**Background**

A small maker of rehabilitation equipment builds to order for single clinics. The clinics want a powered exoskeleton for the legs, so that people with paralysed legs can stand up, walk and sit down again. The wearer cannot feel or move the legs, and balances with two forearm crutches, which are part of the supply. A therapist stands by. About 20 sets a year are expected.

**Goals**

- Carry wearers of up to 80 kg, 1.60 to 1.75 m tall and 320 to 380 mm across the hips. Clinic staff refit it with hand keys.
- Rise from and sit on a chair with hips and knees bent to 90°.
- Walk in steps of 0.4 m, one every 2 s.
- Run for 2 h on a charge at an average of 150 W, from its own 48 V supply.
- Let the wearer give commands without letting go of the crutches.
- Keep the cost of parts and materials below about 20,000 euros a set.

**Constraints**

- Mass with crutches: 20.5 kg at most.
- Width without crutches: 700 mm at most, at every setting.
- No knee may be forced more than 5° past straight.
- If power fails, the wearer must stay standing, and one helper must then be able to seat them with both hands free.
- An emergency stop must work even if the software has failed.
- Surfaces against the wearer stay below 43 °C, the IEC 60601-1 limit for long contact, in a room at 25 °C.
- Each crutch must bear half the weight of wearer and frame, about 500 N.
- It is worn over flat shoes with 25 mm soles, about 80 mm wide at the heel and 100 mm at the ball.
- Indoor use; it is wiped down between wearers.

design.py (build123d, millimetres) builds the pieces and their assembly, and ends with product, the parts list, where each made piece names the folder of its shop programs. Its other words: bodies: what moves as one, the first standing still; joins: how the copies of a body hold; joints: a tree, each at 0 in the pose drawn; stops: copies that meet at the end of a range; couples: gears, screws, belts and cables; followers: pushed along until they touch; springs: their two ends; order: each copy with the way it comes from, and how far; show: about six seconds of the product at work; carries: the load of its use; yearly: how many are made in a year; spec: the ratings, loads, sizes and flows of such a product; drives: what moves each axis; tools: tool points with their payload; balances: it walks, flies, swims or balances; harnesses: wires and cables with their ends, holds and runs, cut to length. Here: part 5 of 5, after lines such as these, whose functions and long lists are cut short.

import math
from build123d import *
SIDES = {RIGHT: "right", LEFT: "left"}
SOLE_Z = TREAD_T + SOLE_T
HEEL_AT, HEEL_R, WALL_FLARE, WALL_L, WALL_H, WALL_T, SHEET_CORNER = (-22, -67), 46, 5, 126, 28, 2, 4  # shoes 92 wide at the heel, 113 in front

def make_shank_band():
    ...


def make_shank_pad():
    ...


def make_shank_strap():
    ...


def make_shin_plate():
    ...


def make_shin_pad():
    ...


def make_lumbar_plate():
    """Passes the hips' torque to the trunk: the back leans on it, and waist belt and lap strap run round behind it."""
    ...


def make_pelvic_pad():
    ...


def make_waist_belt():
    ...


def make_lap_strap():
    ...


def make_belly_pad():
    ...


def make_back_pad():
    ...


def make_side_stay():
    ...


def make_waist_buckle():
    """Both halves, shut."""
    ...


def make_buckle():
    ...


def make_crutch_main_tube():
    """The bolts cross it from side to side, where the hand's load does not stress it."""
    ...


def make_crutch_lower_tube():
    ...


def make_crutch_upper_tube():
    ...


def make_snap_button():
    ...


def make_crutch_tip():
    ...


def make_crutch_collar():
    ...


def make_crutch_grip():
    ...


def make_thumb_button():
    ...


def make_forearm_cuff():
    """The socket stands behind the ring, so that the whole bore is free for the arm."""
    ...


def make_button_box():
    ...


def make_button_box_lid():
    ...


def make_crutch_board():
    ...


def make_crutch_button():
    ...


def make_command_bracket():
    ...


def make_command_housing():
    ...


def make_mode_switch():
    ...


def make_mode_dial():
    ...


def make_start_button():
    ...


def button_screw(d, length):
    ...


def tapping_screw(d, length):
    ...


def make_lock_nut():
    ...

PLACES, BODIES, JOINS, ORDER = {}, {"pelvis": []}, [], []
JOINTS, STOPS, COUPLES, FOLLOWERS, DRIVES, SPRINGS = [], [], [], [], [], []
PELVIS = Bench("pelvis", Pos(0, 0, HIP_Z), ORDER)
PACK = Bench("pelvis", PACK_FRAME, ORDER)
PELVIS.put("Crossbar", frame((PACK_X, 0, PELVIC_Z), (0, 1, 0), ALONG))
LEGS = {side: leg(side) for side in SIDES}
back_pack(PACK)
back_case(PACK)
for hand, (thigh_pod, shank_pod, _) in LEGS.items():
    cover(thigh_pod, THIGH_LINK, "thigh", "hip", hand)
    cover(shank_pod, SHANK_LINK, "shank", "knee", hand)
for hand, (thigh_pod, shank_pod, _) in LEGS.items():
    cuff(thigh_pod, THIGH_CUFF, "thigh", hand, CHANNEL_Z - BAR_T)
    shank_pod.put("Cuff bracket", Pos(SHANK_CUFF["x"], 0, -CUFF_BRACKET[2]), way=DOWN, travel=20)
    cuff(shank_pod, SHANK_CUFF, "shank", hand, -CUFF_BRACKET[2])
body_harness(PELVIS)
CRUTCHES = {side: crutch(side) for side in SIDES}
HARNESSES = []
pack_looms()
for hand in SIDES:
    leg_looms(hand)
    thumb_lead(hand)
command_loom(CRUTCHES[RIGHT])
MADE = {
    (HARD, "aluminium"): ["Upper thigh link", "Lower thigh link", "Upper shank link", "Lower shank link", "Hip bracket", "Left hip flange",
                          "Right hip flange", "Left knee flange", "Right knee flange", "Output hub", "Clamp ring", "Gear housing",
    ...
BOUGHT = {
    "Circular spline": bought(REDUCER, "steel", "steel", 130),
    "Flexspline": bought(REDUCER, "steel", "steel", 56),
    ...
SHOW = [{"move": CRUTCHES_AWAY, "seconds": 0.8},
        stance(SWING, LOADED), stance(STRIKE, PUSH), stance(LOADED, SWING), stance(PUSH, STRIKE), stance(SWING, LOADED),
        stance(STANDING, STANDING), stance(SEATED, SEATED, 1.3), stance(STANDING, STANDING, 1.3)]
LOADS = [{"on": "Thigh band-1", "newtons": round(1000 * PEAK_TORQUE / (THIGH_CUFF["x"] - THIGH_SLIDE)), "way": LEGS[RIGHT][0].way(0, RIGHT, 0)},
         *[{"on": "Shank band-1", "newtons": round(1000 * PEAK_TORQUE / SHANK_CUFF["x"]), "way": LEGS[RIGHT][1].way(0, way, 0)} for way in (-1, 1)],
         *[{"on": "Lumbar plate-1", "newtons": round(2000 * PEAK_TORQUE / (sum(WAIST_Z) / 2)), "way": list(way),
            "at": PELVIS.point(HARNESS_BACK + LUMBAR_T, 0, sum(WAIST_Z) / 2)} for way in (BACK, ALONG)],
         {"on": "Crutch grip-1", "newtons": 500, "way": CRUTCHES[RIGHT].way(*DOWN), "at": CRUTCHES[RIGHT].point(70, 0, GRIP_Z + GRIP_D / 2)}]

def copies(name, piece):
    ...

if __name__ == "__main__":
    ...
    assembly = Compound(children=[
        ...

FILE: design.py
        *[at * piece for at, piece in copies("Shank band", make_shank_band())],  # Shank band
        *[at * piece for at, piece in copies("Shank pad", make_shank_pad())],  # Shank pad
        *[at * piece for at, piece in copies("Shin plate", make_shin_plate())],  # Shin plate
        *[at * piece for at, piece in copies("Shin pad", make_shin_pad())],  # Shin pad
        *[at * piece for at, piece in copies("Shank strap", make_shank_strap())],  # Shank strap
        *[at * piece for at, piece in copies("Button screw M5x14", button_screw(5, 14))],  # Button screw M5x14
        *[at * piece for at, piece in copies("Button screw M5x30", button_screw(5, 30))],  # Button screw M5x30
        *[at * piece for at, piece in copies("Waist belt", make_waist_belt())],  # Waist belt
        *[at * piece for at, piece in copies("Waist buckle", make_waist_buckle())],  # Waist buckle
        *[at * piece for at, piece in copies("Side stay", make_side_stay())],  # Side stay
        *[at * piece for at, piece in copies("Back pad", make_back_pad())],  # Back pad
        *[at * piece for at, piece in copies("Belly pad", make_belly_pad())],  # Belly pad
        *[at * piece for at, piece in copies("Pelvic pad", make_pelvic_pad())],  # Pelvic pad
        *[at * piece for at, piece in copies("Buckle", make_buckle())],  # Buckle
        *[at * piece for at, piece in copies("Lap strap", make_lap_strap())],  # Lap strap
        *[at * piece for at, piece in copies("Lumbar plate", make_lumbar_plate())],  # Lumbar plate
        *[at * piece for at, piece in copies("Crutch main tube", make_crutch_main_tube())],  # Crutch main tube
        *[at * piece for at, piece in copies("Crutch grip", make_crutch_grip())],  # Crutch grip
        *[at * piece for at, piece in copies("Thumb button", make_thumb_button())],  # Thumb button
        *[at * piece for at, piece in copies("Tapping screw 2.9x9.5", tapping_screw(2.9, 9.5))],  # Tapping screw 2.9x9.5
        *[at * piece for at, piece in copies("Button box", make_button_box())],  # Button box
        *[at * piece for at, piece in copies("Button screw M4x40", button_screw(4, 40))],  # Button screw M4x40
        *[at * piece for at, piece in copies("Lock nut", make_lock_nut())],  # Lock nut
        *[at * piece for at, piece in copies("Crutch board", make_crutch_board())],  # Crutch board
        *[at * piece for at, piece in copies("Crutch button", make_crutch_button())],  # Crutch button
        *[at * piece for at, piece in copies("Tapping screw 2.2x6.5", tapping_screw(2.2, 6.5))],  # Tapping screw 2.2x6.5
        *[at * piece for at, piece in copies("Command bracket", make_command_bracket())],  # Command bracket
        *[at * piece for at, piece in copies("Command housing", make_command_housing())],  # Command housing
        *[at * piece for at, piece in copies("Mode switch", make_mode_switch())],  # Mode switch
        *[at * piece for at, piece in copies("Mode dial", make_mode_dial())],  # Mode dial
        *[at * piece for at, piece in copies("Start button", make_start_button())],  # Start button
        *[at * piece for at, piece in copies("Tapping screw 2.2x9.5", tapping_screw(2.2, 9.5))],  # Tapping screw 2.2x9.5
        *[at * piece for at, piece in copies("Button box lid", make_button_box_lid())],  # Button box lid
        *[at * piece for at, piece in copies("Crutch collar", make_crutch_collar())],  # Crutch collar
        *[at * piece for at, piece in copies("Crutch lower tube", make_crutch_lower_tube())],  # Crutch lower tube
        *[at * piece for at, piece in copies("Crutch tip", make_crutch_tip())],  # Crutch tip
        *[at * piece for at, piece in copies("Snap button", make_snap_button())],  # Snap button
        *[at * piece for at, piece in copies("Crutch upper tube", make_crutch_upper_tube())],  # Crutch upper tube
        *[at * piece for at, piece in copies("Forearm cuff", make_forearm_cuff())],  # Forearm cuff
        *[at * piece for at, piece in copies("Button screw M4x35", button_screw(4, 35))],  # Button screw M4x35
    ])

product = {
    "name": "Lower limb rehabilitation exoskeleton",
    "yearly": 20,
    "pieces": {**{name: {"folder": name.lower().replace(" ", "_"), "material": material, "finish": finish}
                  for (material, finish), names in MADE.items() for name in names}, **BOUGHT},
    "bodies": BODIES,
    "joins": JOINS,
    "joints": JOINTS,
    "stops": STOPS,
    "couples": COUPLES,
    "followers": FOLLOWERS,
    "springs": SPRINGS,
    "drives": DRIVES,
    "tools": [{"on": f"{SIDES[side].title()} foot plate-1", "at": LEGS[side][2].point(60, side * HEEL_AT[1], SOLE_Z), "payload_kg": 5}
              for side in SIDES],  # the wearer's swinging leg, spread over cuffs and sole, as one mass at the foot
    "balances": True,  # it walks; the wearer keeps the balance with the crutches
    "carries": [{"on": ["Footbed-1", "Footbed-2"], "newtons": 800}],
    "harnesses": HARNESSES,
    "order": ORDER,
    "show": SHOW,
    "spec": {"grams": 20500,
             "volts": 48, "watts": 150, "run_hours": 2, "loads": LOADS},
}
